**Background**

A systems integrator equips unmanned aircraft for survey and delivery operators. Each operator has its own sensor or cargo pod and flies from small clearings without a runway. The integrator needs a battery-electric aircraft that takes off and lands vertically and cruises on a wing. It fits the payload itself.

**Goals**

- Take-off mass 40 kg, of which 15 kg is payload.
- Cruise at 25 m/s or faster for 1.5 hours at full mass, with two minutes of hover and a fifth of the charge left.
- Hover thrust of at least 1.5 times the take-off weight.
- Two people rig it in the field without tools.
- All propulsion can be stopped within 0.5 s, from a switch on the aircraft and by radio, even if the flight computer has failed.

**Constraints**

- Span up to 4.5 m. No stowed piece is longer than 2 m, with its propellers on.
- The payload hangs from a frame 200 mm wide with two rows of four M5 screws, at 40 mm pitch and 184 mm between rows. Below it, leave a room 180 mm wide, 160 mm long and 100 mm deep, centred on the screws. Supply the payload with 12 V and 50 W.
- The integrator's chargers serve 44.4 V lithium packs.
- Loads: 3 g in flight at full mass, and touchdown at 1.2 m/s on both main supports, on firm, level ground.
- Light rain, and parking in sun that heats surfaces to 70 °C.
- Sixty aircraft a year. The maker is a small-series plastics and light-metal shop. It does not lay up fibre composites, and runs this short do not justify hardened steel moulds.

**Design reasoning**

**Hover and cruise pull apart**

Forty kilograms weigh 392 N. Hover wants large, slow rotors and cruise wants a clean wing, so I first decide whether one set of propellers does both. Tilting rotors save dead weight, but every tilt joint then carries full thrust, and one stuck joint in transition loses the aircraft. A tail-sitter needs no tilt, but it stands a 4 m wing upright in the wind and turns the payload through 90 degrees. I take four fixed lift rotors and one pusher. The price is four idle drives in cruise, about 3.3 kg by my estimate. Their motors have Hall sensors, so the controllers can park the blades along the booms.

Each rotor lifts 98 N. A 31 inch propeller sweeps 0.49 m², so the ideal power is 98^1.5 / √(2 × 1.225 × 0.49) = 890 W, or about 1.35 kW at the shaft. At 3,000 rpm that is 4.3 N m. The 120 rpm/V motor gives 0.080 N m/A, so its 55 A continuous rating gives 4.4 N m, too near the estimated need to count as enough, and 100 A gives 7.9 N m. Thrust follows torque, so the reserve is 7.9 / 4.3 = 1.8. A 24 inch propeller would need 31/24 = 1.3 times the power. A 33 inch one would nearly touch the pod, which the 31 inch tips pass by about 25 mm. The rotors hang under the booms because the rear discs reach some 105 mm under the wing's trailing edge, and from above they would blow onto it.

**A wing that stows in two metres**

The wing has 1.05 m². At 26 m/s it needs a lift coefficient of 392 / (414 × 1.05) = 0.90. With 1.3 at the stall, it stalls near 22 m/s.

A wing split only at the pod leaves halves 1.85 m long, crossed by booms that measure 1.76 m over the parked propellers. That cross keeps within 2 m, but it needs a case nearly as wide as it is long. So I split it again just outside the booms. The outer panel is 1.69 m long with its spar. At the full 4.5 m span it would be 1.94 m, close to the limit, so I stay at 4 m. A tail on the booms would make them about 2.2 m long. Mine sits on a separate 60 mm tube behind the pod, with two V panels, a ventral fin that is the third foot, and the pusher.

Bending goes through bought carbon tubes. At 3 g, half the lift is 589 N, acting about 0.7 m outside the pod, so the moment is 412 N m. The 35 × 30.1 mm joiner has a section modulus of 1,907 mm³ and sees 216 MPa. A 30 × 27 mm tube would see 452 MPa there. That size serves further out, where it slides inside the joiner. An 8 mm pin, 172 mm behind the spar, sets the incidence at the root.

Each boom holds a 20 mm square tube with 1.5 mm walls. The rear rotor at full thrust gives 180 N × 0.5 m / 637 mm³ = 141 MPa beside the spar.

**Skins without lay-up**

The shop lays up no composites, so the shells are polycarbonate sheet formed in hollow tools, which give the outside its exact shape. Wing skins are 1 mm thick, or 1.2 kg/m². A sintered nylon wall of 1.4 mm would weigh 1.4 kg/m². Routed rigid foam, bonded to both skins, keeps them from buckling. The pod's wall is 1.4 mm.

At sixty aircraft a year, sintered nylon suits the ribs, frames, boom saddles, tail cone and control surfaces. They need hollow, curved shapes and no tool. Bearing seats in them are reamed afterwards. Flat pod structure is laser-cut plywood, mostly 4 mm thick, with tabs and slots that locate most of it. Metal is kept mainly for threads, motor faces, horns, the tail coupling and the landing leaf.

**The payload hangs from the wing**

Two plywood side rails hang on the sleeve round the joiner, helped by aluminium hangers. Each carries an aluminium angle with four M5 clinch nuts. The angles are centred 8 mm behind the spar, so a load comes and goes with little change of balance. The batteries sit ahead and the avionics on a deck above. The belly cover comes off for a load that is deeper than the bay.

**Landing**

The gear is one 8 mm leaf of 7075 aluminium, 56 mm wide, rocking on two rubber pads so that its middle bends too. Touchdown at 1.2 m/s brings 29 J. I estimate 1 kN on each leg. At the bolt holes that is 1,000 N × 175 mm / 480 mm³ = 365 MPa, against about 500 MPa at yield.

**Control and pusher**

An aileron needs roughly 0.3 × 414 Pa × 0.041 m² × 0.06 m = 0.3 N m, and a ruddervator less. The servos give 1 N m continuously and 2.5 N m at peak, through equal 21 mm arms. Each surface turns on a 4 mm carbon rod in three plain bushes, and its middle lug locates it. Half an aileron is 339 mm long and grows 339 × 0.0001 × 45 = 1.5 mm by 70 °C. The end gap is 3 mm, of which a bush's flange takes 0.75 mm.

I estimate 28 N of drag in cruise, so 28 × 26 = 730 W of useful power and about 1.1 kW from the packs. The pusher then needs some 1.6 N m. Its motor gives 2 N m continuously and 4 N m at peak, on its own ball bearings.

**Power, wires and the stop**

Two 30 Ah packs in parallel give 60 Ah at 44.4 V. Hover draws 4 × 1.5 kW / 44.4 V = 135 A, and cruise 25 A. A power board fuses each wing and the tail, and a second board makes 5 V and 12 V. Heavy wires run through a comb on the deck and a guide in the tail tube. Every field joint has a plug that mates as the joint closes.

The arming switch and a radio relay are wired in parallel. Either closes a 12 V loop that blocks all five controllers directly. The loop is open in flight, so one broken wire in it cannot stop a motor. The autopilot arms only after every controller has reported a stop.

**Assembly and service**

The belly frames go onto the gear block first, then the tray, bulkhead and loaded deck, and the pod shells close over them. The ribs and cores of the outer wings and V panels are threaded onto their spars before the skins are bonded. On the rigging jig, each lock pin is screwed in until its latch just shuts. In the field the panels snap on, and a knurled collar holds the tail. The controllers unscrew from below on their vent plates, with slack in their leads.

**Check against the brief**

The payload is for the buyer to decide.

- Payload of 15 kg within 40 kg: missed. I estimate 28.5 kg empty without wiring, which leaves about 11 kg. Polycarbonate, foam and aluminium cost that weight in a shop without lay-up. The aluminium angles bear the full 15 kg at 3 g: 441 N on eight nuts bends their 2 mm legs with 55 N × 12 mm / 26.7 mm³ = 25 MPa, against 276 MPa at yield. The plywood rails still need a load test. No cheap change finds the missing 4 kg, and all the skins and pod shells together weigh only some 3 kg. So I ask the buyer: is 11 kg enough, or may the whole airframe be bought in as carbon mouldings, at a price and weight still to be worked out?
- Cruise and endurance: to be tested. (48 − 4.5) Ah / 25 A = 1.7 hours at 26 m/s, if the drag estimate holds.
- Hover thrust: 1.8 times the weight for some seconds by calculation, to be tested. Hover uses the whole continuous rating, so the motors' heat over two minutes must be measured, and a larger motor chosen if they overheat. The aircraft cannot hover on three rotors. A failed one would tip it over and drop 40 kg on anyone below or beside it, so at take-off and landing the manual must keep people at least as far from the pad as the aircraft climbs on its rotors.
- Span: met, 4.0 m. Stowed length: met, 1.76 m at most.
- Rigging without tools: met. The belly covers do need a key.
- Payload room: met with a frame up to 4 mm thick. Centred on the screws, the bay has 176 mm of length, and from the rails down it is about 105 mm deep at its lower edges. It is small for 15 kg, so a bulky load must hang out below.
- Payload supply: met at a free outlet on the regulator board, 12 V and 60 W; the lead down to the bay comes with the payload. Pack voltage: met, 44.4 V. Payload screws: met, two rows of four M5 at 40 mm pitch, 2 × (80 + 12) = 184 mm apart.
- 3 g: to be tested. The 16 × 12 mm tip spar is worse off than the joiner: 199 N × 0.4 m / 275 mm³ = 290 MPa, if the skins bear nothing. The supplier must state the tubes' bending strength before release, and the bonded nylon joints need a static load test.
- Touchdown: to be tested. The 365 MPa leaves out the notch at the bolt holes, so the leaf's fatigue life has to be worked out first. Landing on one leg at that speed could bend it for good, so the manual must have the leaf checked afterwards.
- Stop by the switch and by radio: to be tested; the controllers should block in 0.1 s, which leaves 0.4 s for the radio link and its relay. A radio fed through the flight computer would fall silent when that no longer passes on power. So it has its own 5 V feed from the regulator board, with a converter and fuse that the computer does not share, at the cost of one more outlet and lead.
- Light rain: to be tested. Both canopies close on seals.
- Heat at 70 °C: the surfaces' end gaps suffice; bonded skins, packs and electronics are to be tested.
- Sixty a year: met without hardened moulds.

Two more weak spots remain. The pusher's tips clear the ground by only 22 mm, so the pad must be level. The control surfaces carry no balance weights, so flutter must be tested before fast flight.

design.py (build123d, millimetres) builds the pieces and their assembly, and ends with product, the parts list, where each made piece names the folder of its shop programs. Its other words: bodies: what moves as one, the first standing still; joins: how the copies of a body hold; joints: a tree, each at 0 in the pose drawn; loops: pins that close a linkage; cables: drawn only; order: each copy with the way it comes from, and how far; show: about six seconds of the product at work; carries: the load of its use; yearly: how many are made in a year; spec: the ratings, loads, sizes and flows of such a product; drives: what moves each axis; tools: tool points with their payload; balances: it walks, flies, swims or balances. Part 1 of 5:

FILE: design.py
"""Electric VTOL fixed-wing aircraft of 40 kg take-off mass: four lift rotors, a pusher, two ailerons and a V-tail.

X runs to the left wing tip, Y aft from the middle between the rotors, Z up from the ground.
Handed pieces are drawn for the left side and mirrored for the right.
"""

import math
from functools import cache

from build123d import *


POD_WALL = 1.4
SKIN = 1.0  # wing and tail skins
PRINT_WALL, CONE_WALL = 1.4, 2
PLY = 4  # bulkheads, rails and trays
BOND = 0.1  # glue line
PLAY = 0.3  # across a sintered or laser-cut seat; one that is bonded fills with glue
BUTT = 0.09  # each edge of a glued butt seam stands back so far
INSIDE = SKIN + 1.5 * BOND  # ribs lie this far under a skin's outer face
SEAM = 0.4  # gap round a cover

# Pod. Rows: y, half width, bottom, top, height of the widest line, fullness above and below (2 is an ellipse)
POD = [
    (-649, 3, 245, 251, 248, 2, 2),
    (-646, 16, 235, 262, 248, 2, 2.1),
    (-634, 35, 220, 279, 248, 2.1, 2.3),
    (-600, 62, 200, 303, 248, 2.2, 2.7),
    (-550, 85, 184, 326, 248, 2.3, 3.3),
    (-480, 106, 174, 349, 249, 2.5, 4),
    (-380, 122, 171, 372, 250, 2.7, 4.7),
    (-250, 128, 171, 393, 252, 2.8, 5),
    (-100, 128, 171, 411, 255, 3, 5),
    (50, 127, 171, 411, 258, 3, 5),
    (150, 121, 173, 401, 264, 3, 4.8),
    (250, 108, 183, 384, 273, 2.9, 4),
    (350, 82, 208, 362, 287, 2.5, 3.1),
    (420, 55, 241, 346, 297, 2.1, 2.3),
    (460, 36, 265, 337, 301, 2, 2),
]
POD_END = POD[-1][0]
POD_DRAFT = 0.03  # its roof falls from the middle seam
BELLY_Z, BELLY_SEAM = 171, 197
FRAME_WALL, FRAME_LOW, FRAME_TOP, FLANGE = 2.5, 183, 207, 3  # frames behind the belly seam
FRONT_FRAME_Y, GEAR_BLOCK_Y, REAR_FRAME_Y = (-598, -250), (-250, -110), (-110, 175)
BAY_OPENING = [(45, -560), (72, -520), (87, -480), (104, -380), (110, -250), (110, 20), (102, 140)]
BAY_Y = (-118, 116)  # the payload bay is open from screw boss to screw boss, and up to the deck
REAR_COVER_END, SCARF_Z = 150, BELLY_SEAM - 0.7  # the aft belly is trimmed to the pod's outline at this height
SIDE_SCREW_Z, SIDE_SCREW_Y = 190, (-499, -374, -243, -130, 2, 114)
BELLY_SCREWS = ((0, -570), (48, -233), (68, -124), (54, 122))
CANOPY = Pos(0, -540, 296) * Rot(8, 0, 0)  # the front canopy's rim lies in this frame's XY plane
CANOPY_Y, CANOPY_LAND, LATCH_Y, CANOPY_SCREW_Y = (-35, 345), 8, -8, -218
CANOPY_JOINT_Y = 290  # between its frame and the hoop behind
LATCH_Z, LATCH_REACH = -6, 13.6
HATCH_HALF, HATCH_Y, HATCH_R = 50, (-160, 270), 16  # rear canopy, over both boards and the autopilot
HATCH_SCREW_X, HATCH_SCREW_Y = 36, range(-140, 251, 130)  # beside its seal
HATCH_LAND, HATCH_JOINT_Y = 6, 60  # its frame is in two lengths
SEAL, SEAL_IN, SEAL_GROOVE, SEAL_WALL = 4, 1, 2.75, 1.2  # both canopies squeeze it by 1.1 mm, at 0.03 N/mm; from their edge; its groove's depth and walls
SWITCH_AT, SWITCH_WELL, SWITCH_PANEL = (290, 370.5), 16, 4  # y and height of its seat; the arming switch lies flush in the roof
PITOT_D, PITOT_Z, PITOT_Y, PITOT_COLLAR = 7, 289, (-735, -588), (11, -644, -632)
GNSS_D, GNSS_H, GNSS_AT = 24, 64, ((-600, 310), (317, 373))  # y and height of the seat
GNSS_BASE_H, GNSS_MAST_D = 14, 22
WHIP_AT, WHIP_L = (103, 235, 242), 195

# Landing gear
GEAR_Y, GEAR_W, GEAR_T = -174, 56, 8
GEAR_FLAT, GEAR_KNEE, GEAR_SHIN, GEAR_BOW, GEAR_TOE = 76, (70, 44), 10, (780, 12), 16  # bends: inner radius and angle
FOOT_Y, FOOT_W = -208, 32  # the leg's middle and width at its foot
GEAR_SCREWS = [(x, GEAR_Y + y) for x in (-70, 70) for y in (-15, 15)]
GEAR_FLOOR, GEAR_NUT_SEAT = 8, 11  # of the gear block, above the gear
GEAR_PAD, GEAR_PAD_X = (22, 2), 67  # the leaf rocks on two rubber pads, so that its middle bends too

# Inside the pod
TRAY_Z, BEARER, BEARER_Y = 188, (8, 11), (-425, -335, -218)
PACK, PACK_AT, PACK_PLAY, PACK_HANDLE = (90, 212, 130), (46.5, -335, TRAY_Z + PLY), 2, (60, 16, 9)
STRAP_Y, STRAP_W, STRAP_T = (-375, -295), 25, 1.5
TRAY = [(76, -490), (92, -441), (102, -380), (108, -250), (108, -208)]
STOP_HALF, STOP_H, STOP_TAB = 70, 25, (40, 24)
STOP_Y = [PACK_AT[1] + end * (PACK[1] / 2 + PACK_PLAY + PLY / 2) for end in (-1, 1)]
BULKHEAD_Y, AFT_FRAME_Y = -176, (222, 246)
BULKHEAD_TAB, RAIL_TABS = (45, 24, 6), ((288, 306), (320, 338))  # into the gear block: x, width, depth; the side rails' into the bulkhead
BATTERY_SOCKET_AT, BATTERY_SOCKET = (33, 345), (34, 15)
RAIL_X, RAIL_Z, DECK_Z, DECK_TABS, TAB_L = 76, 282, 294, (-140, 25, 190), 30
RAIL_TOP = [(222, 320), (120, 345), (20, 385), (-20, 399), (-56, 399), (-95, 385), (-172, 345)]
HANGER, HANGER_T = [(-76, 313), (0, 313), (0, 385), (-20, 399), (-56, 399), (-76, 385)], 2  # carries a side rail on the wing's sleeve
DECK_TOP = DECK_Z + PLY
ANGLE, ANGLE_Y, ANGLE_L = (20, 2), -30, 220  # the payload hangs at the centre of gravity
ANGLE_BOLTS, ANGLE_BOLT_Z, PAYLOAD_NUTS, PAYLOAD_NUT_OUT = (-90, 0, 90), 9, (-60, -20, 20, 60), 12
SPACER_H, BOARD_T = 10, 2
POWER_BOARD, POWER_BOARD_Y = (146, 94), -122
POWER_COLUMNS, POWER_ROWS = (-56, -24, 0, 24, 56), {-1: -14, 1: 8}  # right wing, battery, tail, battery, left wing; plus ahead, minus behind
TERMINAL_PINS = (5, 2.54, 1.5)  # of a press-fit terminal: pins each way, pitch, hole
PLUG_ROW, POWER_OUTLET, POWER_SENSE, SWITCH_INPUT, RADIO_INPUT = 42, -11, 14, -24, -36  # y; then x of the plugs to the regulators, the autopilot and both stops
STOP_ROW, WING_STOP, TAIL_STOP = 32, 43, -3  # y; then x of the plugs that take the stop to the controllers
REGULATOR, REGULATOR_Y, REGULATOR_INLET = (148, 84), -18, (-11, -35)
REGULATOR_COLUMNS, REGULATOR_ROW = (-54, -27, 0, 27, 54), 33  # outlets: avionics, wing servos, tail servos, avionics again, payload
RADIO_OUTLET = (-35, -22)  # x and y on the regulator board; the data radio's own
BOARD_EDGE = 5
DAMPED_PLATE, PLATE_T, PILOT, PILOT_Y, BUFFER_H = (96, 110), 2, (45, 90, 30), 92, 10
MODULE, MODULE_Y, MODULE_X = (40, 46, 15), 186, (-48, 0)
AIRSPEED_Y, BULKHEAD_WIRE_HOLE = -474, (100, 315)
MAIN, TAIL_FEED, BRANCH, PHASE, SIGNAL, THIN = 6.5, 5.5, 4.5, 4, 3, 2.5  # 8, 10 and 12 AWG silicone wire; multi-core leads; coax
COMB_Y, COMB_TOP = -67, 354  # the comb takes the heavy wires' weight off the power board's terminals
WING_FEEDS, TAIL_FEEDS = {-1: (60, 342), 1: (50, 334)}, {-1: (-6, 349), 1: (6, 337)}  # x and z of plus and minus in the comb

# Wing, in its own frame: y from the spar, z from the chord plane
SPAR_Y, CHORD_Z, INCIDENCE = -38, 367, 1.5
WING = Pos(0, SPAR_Y, CHORD_Z) * Rot(-INCIDENCE, 0, 0)
ROOT_X, TIP_SEAM_X, HALF_SPAN = 150, 1650, 2000
WING_ROOT, WING_OUT = (ROOT_X, -95, 367), (TIP_SEAM_X, -63, 187)  # x, leading edge, chord
WING_FOIL = (0.14, 0.03, 3.0)  # thickness and camber as parts of the chord, trailing edge
# Wing tip: x, leading edge, chord, rise
WING_TIP = [(1650, -63, 187, 0), (1740, -61, 176, 0), (1830, -59, 165, 0), (1880, -56, 157, 1), (1920, -41, 137, 3), (1955, -14, 106, 8), (1980, 20, 69, 14), (1994, 53, 34, 18), (2000, 72, 14, 20)]
# Fillets: x and how far the section has grown there
ROOT_FILLET = [(150, 0), (144, 0.6), (138, 2.5), (132, 6), (126, 12), (120, 20), (112, 30), (95, 40), (60, 46), (0, 48)]

ROOT_DRAFT = 0.03  # the wing's top rises into the pod
ROOT_CREASE = 1.7  # inside, where the wing meets the pod and the formed wall thins
ROOT_CORNER, ROOT_TAIL = 1.3, (8, 9)  # the formed wall round the root face is drawn even, and its trailing corner full; the pod rib behind it takes the load
SPAR_Z = 8  # as are all tubes and ribs in the wing
JOINER, SLEEVE, SPAR, TIP_SPAR = (35, 30.1), (38, 35.2), (30, 27), (16, 12)  # carbon tubes, outside and inside; those that slide are ground and matched
JOINER_END, SPAR_X, TIP_SPAR_X, BUSH_L, BUSH_FLANGE = 561, (311, 1088), (970, 1660), 120, 2
ROOT_RIB_T, ROOT_BOSS_L, POD_RIB_T, SPIGOT, RIB_T = 12, 30, 6, 10, 3
ROOT_PLUG, ROOT_PIN = (100, 10), (172, 8)  # y, z on the root rib
ROOT_PIN_SLOT = (10.2, 8.2)  # long toward the joiner, so that the pin sets the incidence and nothing else
POWER_PLUG, SIGNAL_PLUG, PLUG_NOSE = (40, 16, 14), (22, 9, 12), 6
# Foam cores
INNER_CORE_X, OUTER_CORE_X, VEE_CORE_X, CORE_END = 192, (624, 700), (116, 150), 0.92  # starts (ahead of the servo, behind it); the part of the chord that they fill
OUTER_CORE_KNEE, VEE_CORE_KNEE = 22, 12  # y from which their first face slants round the servo
CORE_LAYER = 4  # the least foam under an upper skin
# Channels in the cores' undersides, from y to y, each with a step in its roof; the walls between them carry the lower skin. The inner core's widest take the controllers
CHANNELS = {"inner": ((-72, -24), (24, 105), (105, 160), (165, 200)), "first": ((-64, -20), (20, 62), (67, 108)), "second": ((-57, -20), (20, 52), (57, 87)), "third": ((-50, -13), (13, 48), (53, 85))}
VENT_RELIEF = (16, 24, -7)  # for the vent frame's front edge: from y, to y, roof
LEAD_WAY, LEAD_WAY_W = ((600, 32, -6), (1645, 24, 0)), 6  # notches in the ribs for the lead to the wing tip
DRAIN = (186, -38, 5)  # x, y, diameter
# Panel latches: a sprung slide drops into the groove of a pin; its end is the release button
LOCK_PIN_D, LOCK_OUT, LOCK_IN, LOCK_GROOVE, LOCK_NOSE = 7.6, 34, 10, (4.5, 4), (3, 6)  # the pin only holds a panel on; groove: width, diameter; nose: diameter, length
LOCK_THREAD, LOCK_NECK, LOCK_SHAKE, TOMMY = 6, 8, 0.2, (2.5, 12)  # its thread sets it by 1.5 mm each way to this end shake, and a jam nut locks it; cross hole: diameter, place
JAM_NUT, JAM_NUT_WELL, TEE_NUT = (10, 3.2), (13, 4), (7.7, 7, 16, 1.2)  # tee nut: barrel, height, flange across and thick
CATCH, CATCH_X, CATCH_Z, CATCH_BORE = (22, 24), 25, (-8.5, 11), 8.1  # housing: along the pin and across; its middle from the joint; its back and face from the pin
BUTTON, BUTTON_X, BUTTON_Z, BUTTON_TRAVEL = (3, 20), 23, (-4.9, 14.5), 2.4
ROOT_LOCK, WING_LOCK, VEE_LOCK = (34, -2.3, 180), (-41, 12.5, 14), (-24, 0, 180)  # y and z of the pin; the button's angle from upward
# Incidence pins of the outer wings and the V panels; their bushes are potted on the rigging jig
PANEL_PIN, PANEL_PIN_IN, PIN_BUSH, WING_PIN, VEE_PIN = (5, 20), 10, (7, 5), (178, 4.4), (72, 0)
WING_PLUG = (40, 9)
VENT_AT, VENT_PLATE, VENT_SCREWS, VENT_PITCH, VENT_T = (336, 87), (155, 126), (139, 111), 47, 3
ESC, ESC_EARS, ESC_PLUG_Z = (84, 36, 16), 94, 11
ESC_CASE_SCREWS = (77, 29)
# Drive plugs
ESC_PLUG, MOTOR_PLUG, MOTOR_PLUG_X, SHROUD_H = (9, 30, 9), (10, 22, 9), 36.5, 5.5
SUPPLY_NOSE, PHASE_NOSE, MOTOR_NOSE, PLUG_DEPTH = (7, 22), (5.5, 27), (7.5, 19), 8.5  # each nose is too thick or too wide for the other two sockets
PLUG_LATCH = (5, 6, 1.2, 0.6)  # the socket's wall from the plug's axis; the arm's width and thickness; its barb
LIGHT_X, LIGHT = 1660, (8, 30, 6)
COMPASS, COMPASS_AT = (20, 20, 6), (1664, 36, 1)  # in each wing tip, a metre from the nearest heavy wire

# Control surfaces; each has a frame with x along its hinge and y aft
AILERON_X, AILERON_HINGE = (602, 1279), 0.78
RUDDER_X, RUDDER_HINGE_Y = (72, 448), 94
HINGE_D, SKIN_EDGE, LUG_W, END_RIB_W, PEG_Y = 4, 6.5, 6, 9, 18
# The middle lug locates a surface. At 70 C its nylon has grown by 1.5 mm toward each end of an aileron, and by 0.8 toward each end of a ruddervator
AILERON_GAP, RUDDER_GAP = 3, 2  # at each end; a bush's flange lies in it
HINGE_BUSH, BUSH_PLAY = (5.5, 6, 9.5, 0.75), 0.04  # outside, length, flange across and thick
ROD_START, ROD_END, ROD_PLAY, ROD_SCREW = -16, 6, 2, (3, 5)  # a set screw fixes the hinge rod in the horn, and it turns in three bushes
ROD_SEAT, ROD_BORE, ROD_BORE_DEPTH = 4.03, 4.1, 14  # in the horn; drilled into each end of a surface, which slides on the rod as it grows
HORN_W, HORN_T, HORN_L, HORN_EYE, HORN_FILLET = 12, 3, 21, 8, 3.5  # the horn is a cap on the surface's inner end, with a lug
HORN_END, HORN_FLOOR, TONGUE_L = HORN_W - HORN_T, 2, 9
AILERON_POCKET, RUDDER_POCKET = ((13, 8), (52, 2.2)), ((10, 4.6), (34, 2.2))  # for the surface's tongue: y and radius of each end
LINK_L, LINK_W, LINK_EYE = 50, 4, 3.03
SERVO, SERVO_TOP, SERVO_NOSE, SERVO_WEB = (30, 35.5, 15), 3, 8.5, (11, 17)
SPLINE, ARM_FLOOR = (25, 6, 5.4), 1  # the servo standard's teeth, tip and root diameter
SERVO_SCREWS = (-30, 11.5)  # from its shaft
LINK_SLOT, REAR_WEB_Y = (-9, 2.5, -67), -17

# Booms and lift rotors
BOOM_X, ROTOR_Y = 530, 485
BOOM_HALF = 52  # from the boom's middle to the wing seams
BOOM = [
    (-450, 22, 315, 347, 331, 2.4, 3.2),
    (-330, 25, 315, 357, 333, 2.4, 3.4),
    (-180, 29, 316, 374, 336, 2.5, 3.6),
    (0, 30, 316, 382, 338, 2.6, 3.6),
    (180, 29, 316, 374, 336, 2.5, 3.6),
    (330, 25, 315, 357, 333, 2.4, 3.4),
    (450, 22, 315, 347, 331, 2.4, 3.2),
]
BOOM_FILLET = [(52, 0), (46, 0.5), (40, 2.5), (34, 6), (29, 11), (24, 16), (14, 20), (0, 21)]
NACELLE = [  # y from the rotor's axis, outward
    (-82, 3, 322, 328, 325, 2, 2),
    (-77, 15, 314, 337, 324, 2.2, 2.1),
    (-60, 35, 302, 348, 322, 2.1, 2),
    (-30, 52, 286, 351, 319, 2, 2),
    (5, 56, 280, 349, 318, 2, 2),
    (40, 49, 290, 344, 318, 2, 2),
    (62, 36, 301, 337, 318, 2, 2),
    (79, 16, 311, 326, 318, 2, 2),
    (83, 3, 315, 321, 318, 2, 2),
]
ARM_Y = 222  # where an arm meets the saddle
NACELLE_BLEND = 12
BOOM_TUBE, BOOM_TUBE_L = (20, 1.5), 1030
BOOM_LANES = [(15, 4, -2.3, 6.8), (15, -0.5, -2.3, 2.2), (15, -5, 2.3, 2.2), (18.3, -0.5, 2.3, 6.8)]  # of a motor's leads: beside and above the tube's middle; outward and upward at its plug
TIE, TIE_Y, TIE_TONGUE = (3.6, 1.2), -45, (13, 7)  # a cable tie holds them on a tongue beside the tube: its section; from the rotor's axis; the tongue's face and half height
MOTOR_Z, LIFT_MOTOR, MOTOR_WELL = 318.5, (88, 38), 92
MOTOR_PCD, MOUNT_D, MOUNT_T, CHEEK = 50, 62, 3, (2.4, 44, 9)
NUT_PLATE, MOUNT_SCREWS = (14, 54, 5), (-21, 0, 21)  # inside the boom tube
HUB_D, HUB_T, HUB_PCD, HUB_BORE, CLAMP_T = 34, 12, 20, 10, 3
# Blades: radius, chord, angle, thickness, shift toward the leading edge, rise
LIFT_BLADE = [(12, 22, 0, 9, 0, 0), (50, 27, 12, 7, 0, 0), (100, 52, 21, 6.5, -3, 0), (165, 74, 17, 6, -7, 1), (215, 65, 13, 5, -5, 3), (280, 43, 9, 3.8, 0, 6), (345, 29, 7, 2.8, 3, 9), (383, 21, 6, 2.2, 2, 11), (394, 11, 6, 1.6, 0, 12)]
PUSHER_BLADE = [(12, 22, 0, 9, 0, 0), (45, 27, 32, 8, 0, 0), (90, 40, 32, 6, 0, 0), (150, 48, 22, 5, 0, 0), (210, 41, 15, 3.6, 0, 0), (262, 26, 12, 2.4, 0, 0), (279, 14, 11, 1.6, 0, 0)]
SLANT = Rot(48.5, 0, 0)  # long pieces lie on the diagonal of the printer's room

# Tail
TAIL_Z, TAIL_TUBE_D = 301, 60
CONE = [
    (897, 32, 269, 333, 301, 2, 2),
    (980, 35, 266, 336, 301, 2.1, 2.1),
    (1080, 38, 263, 339, 301, 2.3, 2.6),
    (1140, 39, 262, 340, 301, 2.4, 4),
    (1250, 39, 262, 340, 301, 2.4, 4),
    (1300, 38, 263, 339, 301, 2, 2),
]
VEE_ANGLE, VEE_SPAR_Y = 30, 1134
VEE = Pos(0, VEE_SPAR_Y, TAIL_Z) * Rot(0, -VEE_ANGLE, 0)
VEE_ROOT, VEE_OUT = (52, -85, 238), (450, 16, 121)
VEE_FOIL = (0.10, 0, 3.0)
VEE_TIP = [(450, 16, 121, 0), (475, 23, 113, 0), (495, 33, 102, 0), (510, 52, 82, 0), (520, 82, 52, 0), (525, 118, 15, 0)]
VEE_FILLET = [(52, 0), (47, 0.5), (42, 2), (37, 5), (32, 8), (20, 9)]
FIN = Pos(0, 1040, TAIL_Z) * Rot(0, 90, 0)  # its x runs down from the tail's axis
FIN_ROOT, FIN_OUT = (52, -99, 173), (301, -34, 103)
FIN_FOIL = (0.11, 0, 2.4)
FIN_FILLET = [(52, 0), (47, 0.5), (42, 2), (37, 5), (32, 9), (20, 11)]
SHOE_H, FIN_SPAR, FIN_SPAR_X, FIN_PEG_Y, SHOE_PEGS = 9, (10, 7), (-33, 280), -55, (-10, 25)  # the spar passes through the tail tube
VEE_SPAR, VEE_SPAR_X, VEE_PLUG = (12, 10), (6, 263), (-56, 0)
VEE_DRAIN = (45, 50, 3)  # x, y, diameter
VEE_SLEEVE, VEE_WEB = (14, 12.05), 6  # the spars' sleeves meet in a web across the cone
VEE_TIP_SPAR, VEE_TIP_SPAR_X, VEE_TIP_SPAR_Y = (8, 6), (180, 470), 45
TAIL_TUBE_BORE, TAIL_TUBE_Y, CONE_SEAT = 57, (483, 1062), 36  # the cone sits on the tube at both ends of their lap
WIRE_GUIDE_Y, WIRE_GUIDE_W = 862, 10
TAIL_SLEEVE, TAIL_SLEEVE_Y = (57, 54.2), (AFT_FRAME_Y[0] + FLANGE, POD_END)  # carries the socket on two frames
SOCKET_Y, SOCKET_D, SOCKET_BORE, COLLAR_THREAD = (400, 473), 54, 50, (66, 1.5)
FERRULE_Y, FERRULE_BORE, FERRULE_FLANGE = (408, 543), 46, 63.5
FERRULE_STEP = (52, 488)  # its wider bore, and where that begins
COLLAR_D, COLLAR_Y, COLLAR_STEP = 72, (462, 494), (68, 486)
CLOCK_PIN, CLOCK_PIN_IN, CLOCK_PIN_HOLES = (4, 18), 8, (4.1, 4.2)  # bonded in the ferrule, sliding in the socket: they enter 4 mm before the plug
CLOCK_PIN_R, CLOCK_PIN_ANGLES = 28.4, (90, 240)  # they fit one way only
KEY_D, KEY_HOLE = 3, 3.1  # pins from above that clock the bonded joints
SOCKET_KEY, PLUG_KEY, TUBE_KEY = (404, 18.5, 12), (412, 18.8, 6), (525, 24, 6)  # y, radius of the inner end, length
COLLAR_RING, RING_GROOVE = (60, 2), (63.2, 485.5, 2.7)  # an O-ring, squeezed 20%, keeps the collar from shaking loose; groove: diameter, y, width
TAIL_VENT_AT, TAIL_VENT, TAIL_VENT_SCREWS = (1200, 261), (124, 56), (115, 40)
CONE_END = CONE[-1][0]
PUSHER, PUSHER_NOSE, PUSHER_PCD, PUSHER_POSE = (72, 58), 26, 40, 30
CUP_D, CUP_L, CUP_FLOOR, CUP_LIP, CUP_SCREW_Y = 70, 14, 4, 3, 1292  # pusher mount
CUP_SCREW_ANGLES = (90, 210, 330)
GROMMET, GROMMET_R, GROMMET_WELL = (14, 10, 1.5, 18, 2), 21, 20  # hole, bore, panel, flange across and thick; it lies sunk under the motor

# Standard fasteners: head across and high
CAP_HEADS, BUTTON_HEADS = {3: (5.5, 3), 4: (7, 4)}, {2.5: (4.7, 1.5), 3: (5.7, 1.65), 5: (9.5, 2.75)}
LOCK_NUTS, WASHER, CLINCH_NUT = {4: (7, 3.2, 5), 5: (8, 4.7, 6.2)}, (4.3, 9, 0.8), (6.4, 0.9, 8.7, 2)  # flats, hexagon, over all; M4; M5 shank and body
INSERTS, PITCH = {3: 5, 6: 8}, {2.5: 0.45, 3: 0.5, 4: 0.7, 5: 0.8, 6: 1}
LEFT, RIGHT, UPPER, LOWER = 1, -1, 1, -1


def eased(rows, count):
    """Rows at even steps along curves that pass through the given ones without overshooting them."""
    steps = [math.hypot(b[0] - a[0], max(abs(v - u) for u, v in zip(a[1:4], b[1:4]))) for a, b in zip(rows, rows[1:])]
    rates = [[(v - u) / h for u, v in zip(a, b)] for a, b, h in zip(rows, rows[1:], steps)]
    slopes = [rates[0], *([2 * p * q / (p + q) if p * q > 0 else 0 for p, q in zip(a, b)] for a, b in zip(rates, rates[1:])), rates[-1]]
    out = []
    for i in range(count):
        s, k = i * sum(steps) / (count - 1), 0
        while k < len(steps) - 1 and s > steps[k]:
            s, k = s - steps[k], k + 1
        t, h = s / steps[k], steps[k]
        out.append([(1 + 2 * t) * (1 - t) ** 2 * a + t * (1 - t) ** 2 * h * p + t * t * (3 - 2 * t) * b + t * t * (t - 1) * h * q
                    for a, b, p, q in zip(rows[k], rows[k + 1], slopes[k], slopes[k + 1])])
    return out


def hull_point(row, angle, ridge):
    y, half, bottom, top, mid, above, below = row
    c, s = math.cos(angle), math.sin(angle)
    high, n = (top - mid, above) if s > 0 else (mid - bottom, below)
    r = (abs(c) ** n + abs(s) ** n) ** (-1 / n)
    return Vector(half * r * c, y, mid + high * r * s - ridge * (above - 2) * half * r * abs(c) * max(s, 0))


def hull(rows, wall=0.0, count=36, around=36, ridge=0.0):
    """A smooth body along Y through rows; with wall, the room inside it. A room runs on past a wide end."""
    rows = eased(rows, count)
    grid = [[hull_point(row, 2 * math.pi * k / around, ridge) for k in range(around)] for row in rows]
    rings = []
    for i, ring in enumerate(grid):
        before, after = grid[max(i - 1, 0)], grid[min(i + 1, count - 1)]
        points = [p - (after[k] - before[k]).cross(ring[(k + 1) % around] - ring[k - 1]).normalized() * wall for k, p in enumerate(ring)]
        if wall and i in (0, count - 1):
            inward = 1 if i == 0 else -1
            if rows[i][1] < 5:
                points = [p + Vector(0, inward * wall, 0) for p in ring]
            else:
                ways = [a - b for a, b in zip(after, before)]
                points = [p + way * ((rows[i][0] - inward * 0.5 - p.Y) / way.Y) for p, way in zip(points, ways)]
        rings.append(Wire([Edge.make_spline(points, periodic=True, parameters=list(range(around + 1)))]))
    return Solid.make_loft(rings)


def station(root, out, x):
    """Leading edge and chord of a straight-tapered panel at x."""
    t = (x - root[0]) / (out[0] - root[0])
    return root[1] + t * (out[1] - root[1]), root[2] + t * (out[2] - root[2])


def foil_heights(foil, chord, s):
    """Camber and half thickness at the part s of the chord (NACA four-digit)."""
    thick, camber, edge = foil
    half = 5 * thick * (0.2969 * math.sqrt(s) - 0.126 * s - 0.3516 * s ** 2 + 0.2843 * s ** 3 - 0.1036 * s ** 4)
    line = camber * (1 - ((s - 0.4) / (0.4 if s < 0.4 else 0.6)) ** 2)
    return line * chord, half * chord + s * edge / 2


def foil_point(foil, u, x, lead, chord, rise=0.0, grow=0.0, crown=None):
    """u runs from -1 (trailing edge, below) over 0 (leading edge) to 1. A grown section is longer and fuller; crown is what its top gains."""
    s = 1 - math.cos(math.pi * u / 2)
    line, half = foil_heights(foil, chord, s)
    fuller = (grow if u < 0 or crown is None else crown) * math.sin(math.pi * abs(u) * 0.8)
    return Vector(x, lead - 0.7 * grow + s * (chord + 2 * grow), rise + line + math.copysign(half + fuller, u))


def panel(foil, sections, wall=0.0, last=1.0, ruled=False):
    """A wing-like body along X through sections (x, leading edge, chord, rise, grown, crown); with wall, the room inside it, to the part `last` of the chord."""
    wires = []
    for i, sizes in enumerate(sections):
        before, after = sections[max(i - 1, 0)], sections[min(i + 1, len(sections) - 1)]
        at = lambda u, q=sizes: foil_point(foil, u, *q)
        sweep = (at(1, after).Y - at(1, before).Y) / (after[0] - before[0])
        reach = math.acos(1 - min(last, 1 - wall * math.hypot(1, sweep) / (at(1).Y - at(0).Y))) * 2 / math.pi
        while at(reach).Z - at(-reach).Z < 2.7 * wall:
            reach -= 0.002
        points = []
        for k in range(-16, 17):
            u = reach * math.copysign(abs(k / 16) ** 1.15, k)
            normal = (at(u, after) - at(u, before)).cross(at(min(u + 0.002, 1)) - at(max(u - 0.002, -1))).normalized()
            points.append(at(u) - Vector(0, normal.Y, normal.Z) * (wall / (1 - normal.X ** 2)))
        wires.append(Wire([Edge.make_spline(points, parameters=list(range(33))), Edge.make_line(points[-1], points[0])]))
    return Solid.make_loft(wires, ruled)


def wing(x0, x1, wall=0.0, last=1.0):
    return panel(WING_FOIL, [(x, *station(WING_ROOT, WING_OUT, x)) for x in (x0, x1)], wall, last, True)


def vee(x0, x1, wall=0.0, last=1.0):
    return panel(VEE_FOIL, [(x, *station(VEE_ROOT, VEE_OUT, x)) for x in (x0, x1)], wall, last, True)


def fin(x0, x1, wall=0.0, last=1.0):
    return panel(FIN_FOIL, [(x, *station(FIN_ROOT, FIN_OUT, x)) for x in (x0, x1)], wall, last, True)


def fillet_rows(rows, count, short=0.0):
    """A fillet's rows (x, grown) at even steps, from the inside out, ending `short` before its end face."""
    return [row[:2] for row in eased([(x - short * (k == 0), g) for k, (x, g) in enumerate(rows)][::-1], count)]


@cache
def pod(wall=0.0):
    return hull(POD, wall, 44, 40, POD_DRAFT)


@cache
def wing_root(wall=0.0):
    """The wing's middle, which blends into the pod on both sides."""
    half = fillet_rows(ROOT_FILLET, 16, ROOT_CORNER * wall)
    rows = [(-x, g) for x, g in half[:0:-1]] + half
    return WING * panel(WING_FOIL, [(x, *WING_ROOT[1:], 0, g, ROOT_DRAFT * (ROOT_X - math.hypot(x, 30)) + 0.1) for x, g in rows], wall)


@cache
def boom(wall=0.0):
    return Pos(BOOM_X, 0, 0) * hull(BOOM, wall, 16, 24)


@cache
def boom_blend(wall=0.0):
    half = fillet_rows(BOOM_FILLET, 9, 4 * wall)
    rows = [(BOOM_X - x, g) for x, g in half[:0:-1]] + [(BOOM_X + x, g) for x, g in half]
    return WING * panel(WING_FOIL, [(x, *station(WING_ROOT, WING_OUT, x), 0, g, 0.15 * g) for x, g in rows], wall, 0.9 if wall else 1)


@cache
def nacelle(wall=0.0):
    return hull(NACELLE, wall, 22, 24)


def tip(foil, rows, wall=0.0, start=0.0):
    rows = [r for r in eased(rows, 22) if not wall or r[2] > 95]
    return panel(foil, [(r[0] + start * (k == 0), *r[1:]) for k, r in enumerate(rows)], wall, 0.85 if wall else 1)


@cache
def cone(wall=0.0):
    return hull(CONE, wall, 16, 32)


def stub(foil, root, out, rows, wall=0.0):
    return panel(foil, [(x, *station(root, out, x), 0, g) for x, g in fillet_rows(rows, 8, 3 * wall)], wall, 0.85 if wall else 1)


def inner_heights(foil, root, out, x, y):
    """Floor and roof of the room between a panel's skins, less the glue line."""
    lead, chord = station(root, out, x)
    line, half = foil_heights(foil, chord, (y - lead) / chord)
    return line - half + INSIDE, line + half - INSIDE


# Features and places

ADD, CUT, KEEP = Mode.ADD, Mode.SUBTRACT, Mode.INTERSECT
HERE, FAR = Location(), 2500
UP, DOWN = Vector(0, 0, 1), Vector(0, 0, -1)


def pointing(point, way):
    """The place at point whose z axis points along way."""
    return Location(Plane(Vector(point), z_dir=Vector(way)))


def way_of(place, local=UP):
    return (place * Pos(Vector(local))).position - place.position


def twin(place, flip="x"):
    """The same place on the right side, for a piece that is symmetric, or mirrored, across its own axis `flip`."""
    across = lambda v: Vector(-v.X, v.Y, v.Z)
    x, z = across(way_of(place, (1, 0, 0))), across(way_of(place))
    return Location(Plane(across(place.position), x_dir=-x if flip == "x" else x, z_dir=-z if flip == "z" else z))


def pair(*places, flip="x"):
    """The places on the left, then their twins on the right."""
    return [*places, *(twin(place, flip) for place in places)]


def corners(width, length):
    return [(x * width / 2, y * length / 2) for x in (-1, 1) for y in (-1, 1)]


def ring_of(pcd):
    return corners(pcd / math.sqrt(2), pcd / math.sqrt(2))


def box(x0, x1, y0, y1, z0, z1):
    return Solid.make_box(x1 - x0, y1 - y0, z1 - z0, Plane((x0, y0, z0)))


def block(x0, x1, y0, y1, z0, z1, mode=ADD, at=HERE):
    with Locations(at * Pos(x0, y0, z0)):
        Box(x1 - x0, y1 - y0, z1 - z0, align=Align.MIN, mode=mode)


def post(d, z0, z1, at=HERE, mode=ADD):
    """A cylinder on the z axis of a place."""
    with Locations(at * Pos(0, 0, (z0 + z1) / 2)):
        Cylinder(d / 2, abs(z1 - z0), mode=mode)


def seat(d, mouth, floor, at=HERE, lead=0.6):
    """A bore on the z axis of a place, with a lead-in at its mouth."""
    post(d, mouth, floor, at, CUT)
    with Locations(at * Pos(0, 0, mouth) * Rot(180 * (floor < mouth), 0, 0)):
        Cone(d / 2 + lead, d / 2 - lead, 2 * lead, align=(Align.CENTER, Align.CENTER, Align.MIN), mode=CUT)


def spanwise(y, z, at=HERE):
    """A place whose z axis runs along x, so that heights on it are span stations."""
    return at * Pos(0, y, z) * Rot(0, 90, 0)


def slab(width, length, z0, z1, r, at=HERE, mode=ADD):
    """A plate with round corners."""
    with BuildSketch(Plane(at * Pos(0, 0, z0)), mode=Mode.PRIVATE) as outline:
        RectangleRounded(width, length, r)
    extrude(outline.sketch, z1 - z0, mode=mode)


def prism(points, z0, z1, at=HERE, mode=ADD):
    face = at * Face(Wire.make_polygon([(x, y, z0) for x, y in points]))
    extrude(face, z1 - z0, dir=way_of(at), mode=mode)


def hexagon(across, z0, z1, at=HERE, mode=ADD):
    with BuildSketch(Plane(at * Pos(0, 0, z0)), mode=Mode.PRIVATE) as outline:
        RegularPolygon(across / 2, 6, major_radius=False)
    extrude(outline.sketch, z1 - z0, mode=mode)


def turned(profile, mode=ADD):
    """A body of revolution about z from points (radius, z)."""
    revolve(Face(Wire.make_polygon([(r, 0, z) for r, z in profile])), Axis.Z, mode=mode)


def both_sides(points):
    return [*points, *((-x, y) for x, y in points[::-1])]


def handed(part, side):
    """The left piece as it is, or its mirror image."""
    if side == LEFT:
        return part
    with BuildPart() as right:
        add(part)
        mirror(about=Plane.YZ, mode=Mode.REPLACE)
    return right.part


def on_pod(point, way):
    """The place on the pod's skin that a ray from point meets first, z pointing out."""
    hit, normal = min(pod().find_intersection_points(Axis(point, way)), key=lambda h: (h[0] - Vector(point)).length)
    return pointing(hit, normal if normal.dot(Vector(way)) < 0 else -normal)


@cache
def cover_screws(y0=-FAR, y1=FAR):
    side = [on_pod((300, y, SIDE_SCREW_Z), (-1, 0, 0)) for y in SIDE_SCREW_Y]
    under = [on_pod((x, y, 0), UP) for x, y in BELLY_SCREWS]
    return [p for p in [under[0], *pair(*side, *under[1:])] if y0 < p.position.Y < y1]


@cache
def on_top(y):
    return on_pod((0, y, 600), DOWN)


@cache
def hatch_screws():
    return [place for y in HATCH_SCREW_Y for place in pair(on_pod((HATCH_SCREW_X, y, 600), DOWN))]


def by_seam(point, way):
    """A place on the pod beside the front canopy's seam; y runs up across the seam."""
    place = on_pod(point, way)
    return Location(Plane(place.position, x_dir=way_of(CANOPY).cross(way_of(place)), z_dir=way_of(place)))


LINING = POD_WALL + 1.5 * BOND  # frames lie this far under the pod's skin
GEAR_GAP = (GEAR_Y - GEAR_W / 2 - 2, GEAR_Y + GEAR_W / 2 + 2)  # between the belly covers
GEAR_SEAT = BELLY_Z + GEAR_T + GEAR_PAD[1]
SADDLE_X = (BOOM_X - BOOM_HALF, BOOM_X + BOOM_HALF)
BOOM_TUBE_Z = MOTOR_Z + MOUNT_T + BOOM_TUBE[0] / 2
TUBE_END = BOOM_TUBE_L / 2 - ROTOR_Y  # beyond a rotor's axis
TAIL = Pos(0, 0, TAIL_Z) * Rot(-90, 0, 0)  # heights on its z axis are stations along the tail
PUSHER_FACE = Pos(0, CONE_END + CUP_LIP, TAIL_Z) * Rot(90, 0, 0)
TAIL_VENT_PLACE = Pos(0, TAIL_VENT_AT[0], TAIL_VENT_AT[1] - VENT_T) * Rot(0, 0, 90)
CUP_SCREWS = [Pos(0, CUP_SCREW_Y, TAIL_Z) * Rot(0, 90 - a, 0) * Pos(0, 0, CONE[-1][1] - 0.5) for a in CUP_SCREW_ANGLES]
SWITCH = Pos(0, *SWITCH_AT)
ROOF_HOLES = [*((y, GNSS_D + 1) for y, _ in GNSS_AT), (SWITCH_AT[0], SWITCH_WELL + 1)]  # on the pod's middle seam: y, diameter
WHIP = pointing(WHIP_AT, (1, 0, 0))
WIRE_GUIDE_SCREW = pointing((-TAIL_TUBE_D / 2, WIRE_GUIDE_Y, TAIL_Z), (-1, 0, 0))
CLOCK_PINS = [Rot(0, 0, -angle) * Pos(CLOCK_PIN_R, 0, 0) for angle in CLOCK_PIN_ANGLES]  # in the frame TAIL
ROOT_CATCH, WING_CATCH, VEE_CATCH = (Pos(face, y, z) * Rot(angle, 0, 0) for face, (y, z, angle) in ((ROOT_X, ROOT_LOCK), (SADDLE_X[1], WING_LOCK), (VEE_ROOT[0], VEE_LOCK)))
SADDLE_IN_POWDER, CONE_IN_POWDER = SLANT * Pos(-BOOM_X, 0, -MOTOR_Z), SLANT * Pos(0, -VEE_SPAR_Y, -TAIL_Z)


def key_place(key):
    """In the frame TAIL: on the tail's axis, z pointing up along a key pin."""
    return Pos(0, 0, key[0]) * Rot(90, 0, 0)


def key_hole(key, frame=HERE):
    post(KEY_HOLE, key[1], 40, frame * key_place(key), CUT)


def vent_place():
    """The controllers' plate lies flush in the wing's underside."""
    (x, y), reach = VENT_AT, VENT_PLATE[1] / 2
    front, rear = (inner_heights(WING_FOIL, WING_ROOT, WING_OUT, x, y + d)[0] - INSIDE for d in (-reach, reach))
    return Pos(x, y, (front + rear) / 2 - 0.3) * Rot(math.degrees(math.atan2(rear - front, 2 * reach)), 0, 0)


VENT = vent_place()


class Surface:
    """A hinged surface in its panel's frame: the hinge's place and length, and its section along the hinge."""

    def __init__(self, foil, root, out, body, span, hinge_y, gap, pocket):
        self.foil, self.root, self.out, self.body, self.pocket, self.sections, ends = foil, root, out, body, pocket, [], []
        for x, y in zip(span, hinge_y):
            lead, chord = station(root, out, x)
            line, half = foil_heights(foil, chord, (y - lead) / chord)
            ends.append(Vector(x, y, line))
            self.sections.append((half, lead + chord - y, -line))
        along = (ends[1] - ends[0]).normalized()
        self.length = (ends[1] - ends[0]).length
        self.opening = (-HORN_T - gap, self.length + gap)
        self.rod_length = math.floor(self.opening[1]) + ROD_END - ROD_START
        self.rod_floor = ROD_START + self.rod_length + ROD_PLAY
        self.hinge = Location(Plane(ends[0], x_dir=along, z_dir=(UP - along * along.Z).normalized()))

    def section(self, d, wall=0.0):
        """A round nose and straight flanks, d along the hinge."""
        r, tail, drop = (a + (b - a) * d / self.length for a, b in zip(*self.sections))
        edge, lean = self.foil[2] / 2, math.atan2(r, tail)
        if wall:
            r, tail, drop, edge = r - wall, tail * 0.85, drop * 0.85, edge + 0.15 * (r - edge) - wall
        top, bottom = (Vector(d, r * math.sin(lean), k * r * math.cos(lean)) for k in (1, -1))
        rim = [bottom, Vector(d, tail, drop - edge), Vector(d, tail, drop + edge), top]
        return Face(Wire([Edge.make_three_point_arc(top, (d, -r, 0), bottom), *(Edge.make_line(a, b) for a, b in zip(rim, rim[1:]))]))

    def tongue(self, d, less=0.0):
        """The outline of the horn's pocket, or one that lies so far inside it, d along the hinge."""
        _, tail, drop = self.sections[0]
        (a, large), (b, small) = ((Vector(d, y, drop * y / tail), r - less) for y, r in self.pocket)
        way, opens = (b - a).normalized(), math.degrees(math.acos((large - small) / (b - a).length))
        up, down = (way.rotate(Axis.X, k * opens) for k in (1, -1))
        front, rear = [a + large * v for v in (up, -way, down)], [b + small * v for v in (down, way, up)]
        return Face(Wire([Edge.make_three_point_arc(*front), Edge.make_line(front[2], rear[0]), Edge.make_three_point_arc(*rear), Edge.make_line(rear[2], front[0])]))

    def bushes(self):
        """In the panel's frame: where the flanges seat on the servo rib, the middle lug and the last rib, z pointing out of each."""
        middle = (self.length - LUG_W) / 2 + HINGE_BUSH[3]
        return [self.hinge * Pos(d, 0, 0) * Rot(0, turn, 0) for d, turn in ((self.opening[0], 90), (middle, -90), (self.opening[1], -90))]

    def room(self, d):
        """Floor and roof in the hinge's frame at the rear web, d along the hinge."""
        p = (self.hinge * Pos(d, REAR_WEB_Y + RIB_T, 0)).position
        return [z - p.Z for z in inner_heights(self.foil, self.root, self.out, p.X, p.Y)]

    def spot(self, d, y):
        """The panel's x and y of a place in the hinge's frame."""
        return tuple((self.hinge * Pos(d, y, 0)).position)[:2]


AILERON = Surface(WING_FOIL, WING_ROOT, WING_OUT, wing, AILERON_X, [lead + AILERON_HINGE * chord for lead, chord in (station(WING_ROOT, WING_OUT, x) for x in AILERON_X)], AILERON_GAP, AILERON_POCKET)
RUDDER = Surface(VEE_FOIL, VEE_ROOT, VEE_OUT, vee, RUDDER_X, (RUDDER_HINGE_Y, RUDDER_HINGE_Y), RUDDER_GAP, RUDDER_POCKET)


# The pod

ROOT_HOLES = ((JOINER[0] + 1, (0, SPAR_Z)), (LOCK_THREAD + 1, ROOT_LOCK[:2]), (ROOT_PIN_SLOT[0] + 0.3, ROOT_PIN))


def hatch_outline(grow, mode, z0=340):
    slab(2 * (HATCH_HALF + grow), HATCH_Y[1] - HATCH_Y[0] + 2 * grow, z0, 450, HATCH_R + grow, Pos(0, sum(HATCH_Y) / 2, 0), mode)


def canopy_outline(grow, mode):
    block(-200, 200, CANOPY_Y[0] - grow, CANOPY_Y[1] + grow, -grow, 200, mode, CANOPY)


def plug_window(size, at, x0, x1, frame=HERE):
    slab(size[1] + PLAY, size[0] + PLAY, x0, x1, 2, spanwise(*at, frame), CUT)


def insert_hole(d, top, at, below=3):
    """For a heat-set insert whose face lies at `top` on the place's z axis."""
    post(d + 1, top + 3, top - INSERTS[d] - below, at, CUT)


@cache
def make_pod_shell(side=LEFT):
    if side == RIGHT:
        return handed(make_pod_shell(), side)
    tail = Pos(ROOT_X, SPAR_Y + sum(WING_ROOT[1:]), 0) * Face(Wire.make_polygon([(0, 0), (-ROOT_TAIL[0], 0), (0, -ROOT_TAIL[1])]))
    with BuildPart() as shell:
        add([pod(), wing_root()])
        block(BUTT, FAR, -FAR, FAR, BELLY_SEAM + BUTT, FAR, KEEP)
        add(pod(POD_WALL), mode=CUT)
        add(wing_root(POD_WALL) - Solid.extrude(tail, FAR * UP), mode=CUT)
        fillet(shell.edges(Select.NEW).filter_by(lambda edge: edge.start_point().X > HATCH_HALF), ROOT_CREASE)
        add(WING * wing(ROOT_X - 5, ROOT_X - POD_WALL, ROOT_CORNER * POD_WALL, 0.975), mode=CUT)
        canopy_outline(0, CUT)
        hatch_outline(0, CUT)
        for y, d in ROOF_HOLES:
            post(d, 280, 400, Pos(0, y, 0), CUT)
        post(PITOT_D + 1, PITOT_Y[0], PITOT_Y[1] - 17, Pos(0, 0, PITOT_Z) * Rot(-90, 0, 0), CUT)
        post(10, -4, 20, WHIP, CUT)
        for d, at in ROOT_HOLES:
            post(d, ROOT_X - 3, ROOT_X + 1, spanwise(*at, WING), CUT)
        slab(POWER_PLUG[1] + 1, POWER_PLUG[0] + 1, ROOT_X - 3, ROOT_X + 1, 2, spanwise(*ROOT_PLUG, WING), CUT)
    return shell.part


def make_front_canopy():
    """Drawn on its rim, in the frame CANOPY."""
    with BuildPart() as canopy:
        add(CANOPY.inverse() * pod())
        block(-200, 200, CANOPY_Y[0] + SEAM, CANOPY_Y[1] - SEAM, SEAM, 200, KEEP)
        add(CANOPY.inverse() * pod(POD_WALL), mode=CUT)
        post(3.4, -4, 2, CANOPY.inverse() * on_top(CANOPY_SCREW_Y), CUT)
    return canopy.part


def make_rear_canopy():
    with BuildPart() as canopy:
        add(pod())
        hatch_outline(-SEAM, KEEP)
        add(pod(POD_WALL), mode=CUT)
        for place in hatch_screws():
            post(3.4, -4, 2, place, CUT)
    return canopy.part


def belly(y0, y1, top):
    with BuildPart() as cover:
        add(pod())
        block(-200, 200, y0, y1, 0, top, KEEP)
        add(pod(POD_WALL), mode=CUT)
        for place in cover_screws(y0, y1):
            post(3.4, -4, 2, place, CUT)
    return cover.part


def make_front_belly_cover():
    return belly(-FAR, GEAR_GAP[0], BELLY_SEAM - SEAM)


def make_rear_belly_cover():
    return belly(GEAR_GAP[1], REAR_COVER_END, BELLY_SEAM - SEAM)


def make_aft_belly():
    """It runs out in a scarf with a blunt tip, which is bonded to both shells."""
    outline = pod() & Face.make_rect(FAR, FAR, Plane.XY.offset(SCARF_Z))
    with BuildPart() as cover:
        add(belly(REAR_COVER_END + SEAM, FAR, BELLY_SEAM - BUTT))
        extrude(Pos(0, 0, 5) * outline.faces()[0], 50, dir=DOWN, mode=KEEP)
    return cover.part


def belly_frame(y0, y1, open_from, open_to):
    """A band behind the belly seam with a flange on top, a boss for each cover screw, and bearers under the battery tray."""
    with BuildPart() as frame:
        block(-200, 200, y0, y1, 0, FRAME_TOP)
        add(pod(LINING + FRAME_WALL) & box(-200, 200, y0 - 1, y1 + 1, 0, FRAME_TOP - FLANGE), mode=CUT)
        prism(both_sides(BAY_OPENING), FRAME_TOP - FLANGE - 1, FRAME_TOP + 1, mode=CUT)
        block(-200, 200, open_from, open_to, 0, FRAME_LOW, CUT)
        for y in BEARER_Y:
            if y0 < y < y1:
                block(-200, 200, y - BEARER[0] / 2, y + BEARER[0] / 2, TRAY_Z - BEARER[1], TRAY_Z)
        for place in cover_screws(y0, y1):
            post(9, -1, -9, place)
        add(pod(LINING), mode=KEEP)
        for place in cover_screws(y0, y1):
            insert_hole(3, -LINING, place)
    return frame.part


def make_front_belly_frame():
    with BuildPart() as frame:
        add(belly_frame(*FRONT_FRAME_Y, -FAR, FAR))
        slab(124, 200, 0, FRAME_TOP - FLANGE - 1, 30, Pos(0, BELLY_SCREWS[0][1] + 120, 0), CUT)
    return frame.part

def make_rear_belly_frame():
    return belly_frame(*REAR_FRAME_Y, -FAR, BAY_Y[1])


def make_gear_block():
    y0, y1 = GEAR_GAP[0] + SEAM, GEAR_GAP[1] - SEAM
    floor = GEAR_SEAT
    with BuildPart() as beam:
        add(belly_frame(*GEAR_BLOCK_Y, y0 + 2, y1 - 2))
        block(-200, 200, BAY_Y[0], FAR, 0, FRAME_LOW, CUT)
        block(-122, 122, y0 + 1, y1 - 1, FRAME_LOW + 12, FRAME_TOP)
        add(pod() & box(-200, 200, y0, y1, 0, BELLY_SEAM))
        block(-200, 200, GEAR_Y - GEAR_W / 2 - SEAM, GEAR_Y + GEAR_W / 2 + SEAM, 0, floor, CUT)
        for y in (-15, 15):
            slab(214, 20, floor + GEAR_FLOOR, FRAME_TOP + 1, 5, Pos(0, GEAR_Y + y, 0), CUT)
        for x, y in GEAR_SCREWS:
            post(16, floor + 1, floor + GEAR_NUT_SEAT + 4, Pos(x, y, 0))
            hexagon(LOCK_NUTS[5][0] + PLAY, floor + GEAR_NUT_SEAT, FRAME_TOP, Pos(x, y, 0), CUT)
            seat(5.5, floor, FRAME_TOP, Pos(x, y, 0))
        x, width, deep = BULKHEAD_TAB
        with Locations(*((side * x, BULKHEAD_Y + PLY / 2, FRAME_TOP) for side in (LEFT, RIGHT))):
            Box(width + PLAY, PLY + PLAY, 2 * deep + 1, mode=CUT)
    return beam.part


SEAL_LIP = SEAL_IN + SEAL + SEAM + SEAL_WALL  # a frame reaches so far into its opening


@cache
def seal_band(outline, wider, top, floor):
    """The band round an opening on which its seal lies, so much wider to each side, between two depths under the pod's skin."""
    with BuildPart(mode=Mode.PRIVATE) as band:
        outline(wider - SEAL_IN, ADD)
        outline(-wider - SEAL_IN - SEAL, CUT)
        add(pod(top), mode=KEEP)
        add(pod(floor), mode=CUT)
    return band.part


def make_seal(outline):
    """A hollow D-section, drawn solid and square at its free height"""
    return seal_band(outline, 0, LINING + SEAL_GROOVE - SEAL, LINING + SEAL_GROOVE)


def seal_channel(outline, screws):
    """Finishes a frame: a channel for the seal, and a boss with a blind hole for each thumb screw."""
    add(seal_band(outline, SEAM + SEAL_WALL, LINING + 1, LINING + SEAL_GROOVE + SEAL_WALL))
    for place in screws:
        post(9, -1, -11, place)
    add(pod(LINING), mode=KEEP)
    add(seal_band(outline, SEAM, 0, LINING + SEAL_GROOVE), mode=CUT)
    for place in screws:
        insert_hole(3, -LINING, place)


@cache
def canopy_ring():
    screw = on_top(CANOPY_SCREW_Y)
    with BuildPart() as frame:
        block(-200, 200, CANOPY_Y[0] - HATCH_LAND, CANOPY_Y[1] + CANOPY_LAND, -10, 200, at=CANOPY)
        canopy_outline(-SEAL_LIP, CUT)
        block(-7, 7, -6, 12, -10, 10, at=Pos(screw.position))
        add(pod(LINING + FRAME_WALL), mode=CUT)
        seal_channel(canopy_outline, [screw])
    return frame.part


def make_canopy_frame(hoop):
    """Drawn in the frame CANOPY."""
    with BuildPart() as frame:
        add(CANOPY.inverse() * canopy_ring())
        split(bisect_by=Plane.ZX.offset(CANOPY_JOINT_Y), keep=Keep.TOP if hoop else Keep.BOTTOM)
    return frame.part


def gnss_boss(y, z):
    post(GNSS_D + SEAM, z - INSERTS[6], z, Pos(0, y, 0))
    insert_hole(6, z, Pos(0, y, 0))


@cache
def hatch_frame():
    """Both lengths; the rear one has a cross bar, and carries the arming switch and an antenna."""
    y, z = GNSS_AT[1]
    with BuildPart() as frame:
        hatch_outline(HATCH_LAND, ADD)
        block(-18, 18, HATCH_Y[1], y + 18, 340, 450)
        hatch_outline(-SEAL_LIP, CUT)
        block(-HATCH_HALF, HATCH_HALF, HATCH_JOINT_Y, HATCH_JOINT_Y + 10, 340, 450)
        for place in hatch_screws():
            block(-6, 6, -6, 6, -10, 10, at=Pos(math.copysign(3, place.position.X), 0, 0) * Pos(place.position))
        add(pod(LINING + FRAME_WALL), mode=CUT)
        post(SWITCH_WELL + 6, -SWITCH_PANEL, 10, SWITCH)
        seal_channel(hatch_outline, hatch_screws())
        post(SWITCH_WELL, 0, 10, SWITCH, CUT)
        seat(12 + PLAY, 0, -SWITCH_PANEL, SWITCH, 0.4)
        gnss_boss(y, z)
    return frame.part


def make_hatch_frame(rear):
    with BuildPart() as frame:
        add(hatch_frame())
        split(bisect_by=Plane.ZX.offset(HATCH_JOINT_Y), keep=Keep.TOP if rear else Keep.BOTTOM)
    return frame.part


def make_nose_block():
    y, z = GNSS_AT[0]
    with BuildPart() as nose:
        block(-18, 18, -FAR, PITOT_Y[1] + 2, PITOT_Z - 7, 350)
        add(pod(LINING), mode=KEEP)
        gnss_boss(y, z)
        block(-4, 4, y - 4, y + 20, PITOT_Z + 6, z - INSERTS[6], CUT)
        post(PITOT_D + PLAY, PITOT_Y[0], PITOT_Y[1] + 3, Pos(0, 0, PITOT_Z) * Rot(-90, 0, 0), CUT)
    return nose.part


def wire_clip(d, x, y0, y1, z):
    """A hole along y with a throat above it, through which a silicone wire is pressed in."""
    post(d + PLAY, y0, y1, Pos(x, 0, z) * Rot(-90, 0, 0), CUT)
    block(x - 0.4 * d, x + 0.4 * d, y0, y1, z, z + 30, CUT)


def make_cable_comb():
    y0, y1 = COMB_Y - 2, COMB_Y + 2
    outline = [(67, DECK_TOP), (67, COMB_TOP - 6), (44, COMB_TOP - 6), (38, COMB_TOP - 14), (18, COMB_TOP - 14), (12, COMB_TOP)]
    with BuildPart() as comb:
        prism(both_sides(outline), -y1, -y0, Rot(90, 0, 0))
        block(-67, 67, y0 - 4, y1 + 4, DECK_TOP, DECK_TOP + 3)
        slab(82, 28, -y1, -y0, 4, Pos(0, 0, DECK_TOP + 19) * Rot(90, 0, 0), CUT)
        for x, z in both_sides(list(WING_FEEDS.values())):
            wire_clip(MAIN, x, y0, y1, z)
        for x, z in TAIL_FEEDS.values():
            wire_clip(TAIL_FEED, x, y0, y1, z)
    return comb.part


def make_aft_frame():
    y0, y1 = AFT_FRAME_Y
    with BuildPart() as frame:
        block(-200, 200, y0, y1, 0, RAIL_TOP[0][1])
        add(pod(LINING + FRAME_WALL) & box(-200, 200, y0 + FLANGE, y1 + 1, 0, 400), mode=CUT)
        for place in pair(WHIP):
            post(16, -4, 12, place)
        add(pod(LINING), mode=KEEP)
        slab(130, 44, y0 - 1, y0 + FLANGE + 1, 20, Pos(0, 0, 232) * Rot(-90, 0, 0), CUT)
        slab(120, 40, y0 - 1, y0 + FLANGE + 1, 8, Pos(0, 0, DECK_TOP + 24) * Rot(-90, 0, 0), CUT)
        post(TAIL_SLEEVE[0] + 7, y0, y1 - 4, TAIL)
        seat(TAIL_SLEEVE[0] + PLAY, y1 - 4, TAIL_SLEEVE_Y[0], TAIL)
        post(TAIL_SLEEVE[1] - 1, y0, y1, TAIL, CUT)
        for place in pair(WHIP):
            post(10, 0, 20, place, CUT)
            post(6.5, -5, 1, place, CUT)
    return frame.part


def make_tail_bulkhead():
    y0 = SOCKET_Y[0]
    with BuildPart() as bulkhead:
        block(-100, 100, y0, POD_END - 4, 0, 400)
        add(pod(LINING + FRAME_WALL) & box(-100, 100, y0 + FLANGE, POD_END - 8, 0, 400), mode=CUT)
        post(TAIL_SLEEVE[0] + 6, y0, POD_END - BOND, TAIL)
        block(-4, 4, y0, POD_END - BOND, TAIL_Z, TAIL_Z + sum(SOCKET_KEY[1:]) + 2.5)
        add(pod(LINING), mode=KEEP)
        seat(TAIL_SLEEVE[0] + PLAY, POD_END - BOND, y0 - 1, TAIL)
        block(-(KEY_D + PLAY) / 2, (KEY_D + PLAY) / 2, SOCKET_KEY[0] - 2, POD_END, TAIL_Z, TAIL_Z + sum(SOCKET_KEY[1:]) + PLAY, CUT)
        for x, z in ((-44, 0), (44, 0), (0, 48)):
            post(16, y0 - 1, y0 + FLANGE + 1, TAIL * Pos(x, z, 0), CUT)
    return bulkhead.part


def make_battery_tray():
    width = PACK[0]
    with BuildPart() as tray:
        prism(both_sides(TRAY), 0, PLY)
        for side in (LEFT, RIGHT):
            for y in STRAP_Y:
                slab(4.5, STRAP_W + 3, 0, PLY, 1, Pos(side * (PACK_AT[0] + width / 2 + 1.5), y, 0), CUT)
            for y in STOP_Y:
                with Locations((side * STOP_TAB[0], y, 0)):
                    Box(STOP_TAB[1] + PLAY, PLY + PLAY, 3 * PLY, mode=CUT)
            post(3.4, 0, PLY, Pos(side * 16, AIRSPEED_Y, 0), CUT)
            for y in (-46, 46):
                slab(54, 72, 0, PLY, 12, Pos(side * PACK_AT[0], PACK_AT[1] + y, 0), CUT)
    return tray.part


def make_battery_stop():
    with BuildPart() as stop:
        prism(both_sides([(STOP_HALF, 0), (STOP_HALF, STOP_H - 8), (STOP_HALF - 8, STOP_H)]), 0, PLY)
        for side in (LEFT, RIGHT):
            block(side * STOP_TAB[0] - STOP_TAB[1] / 2, side * STOP_TAB[0] + STOP_TAB[1] / 2, -PLY, 0, 0, PLY)
    return stop.part


BULKHEAD = Pos(0, BULKHEAD_Y + PLY, 0) * Rot(90, 0, 0)  # a plate's x is X, and its y is Z


def make_main_bulkhead():
    outline = pod(LINING) & Face.make_rect(600, 1000, Plane(BULKHEAD * Pos(0, 0, PLY)))
    with BuildPart() as bulkhead:
        extrude((BULKHEAD.inverse() * outline).faces()[0], PLY, dir=DOWN)
        block(-200, 200, 0, FRAME_TOP, -1, PLY + 1, CUT)
        slab(180, 50, 0, PLY, 15, Pos(0, 250, 0), CUT)
        for side in (LEFT, RIGHT):
            x, width, deep = BULKHEAD_TAB
            block(side * x - width / 2, side * x + width / 2, FRAME_TOP - deep, FRAME_TOP, 0, PLY)
            for z0, z1 in RAIL_TABS:
                with Locations((side * (RAIL_X + PLY / 2), (z0 + z1) / 2, 0)):
                    Box(PLY + PLAY, z1 - z0 + PLAY, 3 * PLY, mode=CUT)
            slab(BATTERY_SOCKET[0] + PLAY, BATTERY_SOCKET[1] + PLAY, 0, PLY, 2, Pos(side * BATTERY_SOCKET_AT[0], BATTERY_SOCKET_AT[1], 0), CUT)
            post(16, 0, PLY, Pos(side * BULKHEAD_WIRE_HOLE[0], BULKHEAD_WIRE_HOLE[1], 0), CUT)
        slab(60, 18, 0, PLY, 8, Pos(0, 377, 0), CUT)
    return bulkhead.part


SIDEWAYS = Location(Plane.YZ)  # a plate's x is Y, and its y is Z
JOINER_AT = (WING * Pos(0, 0, SPAR_Z)).position
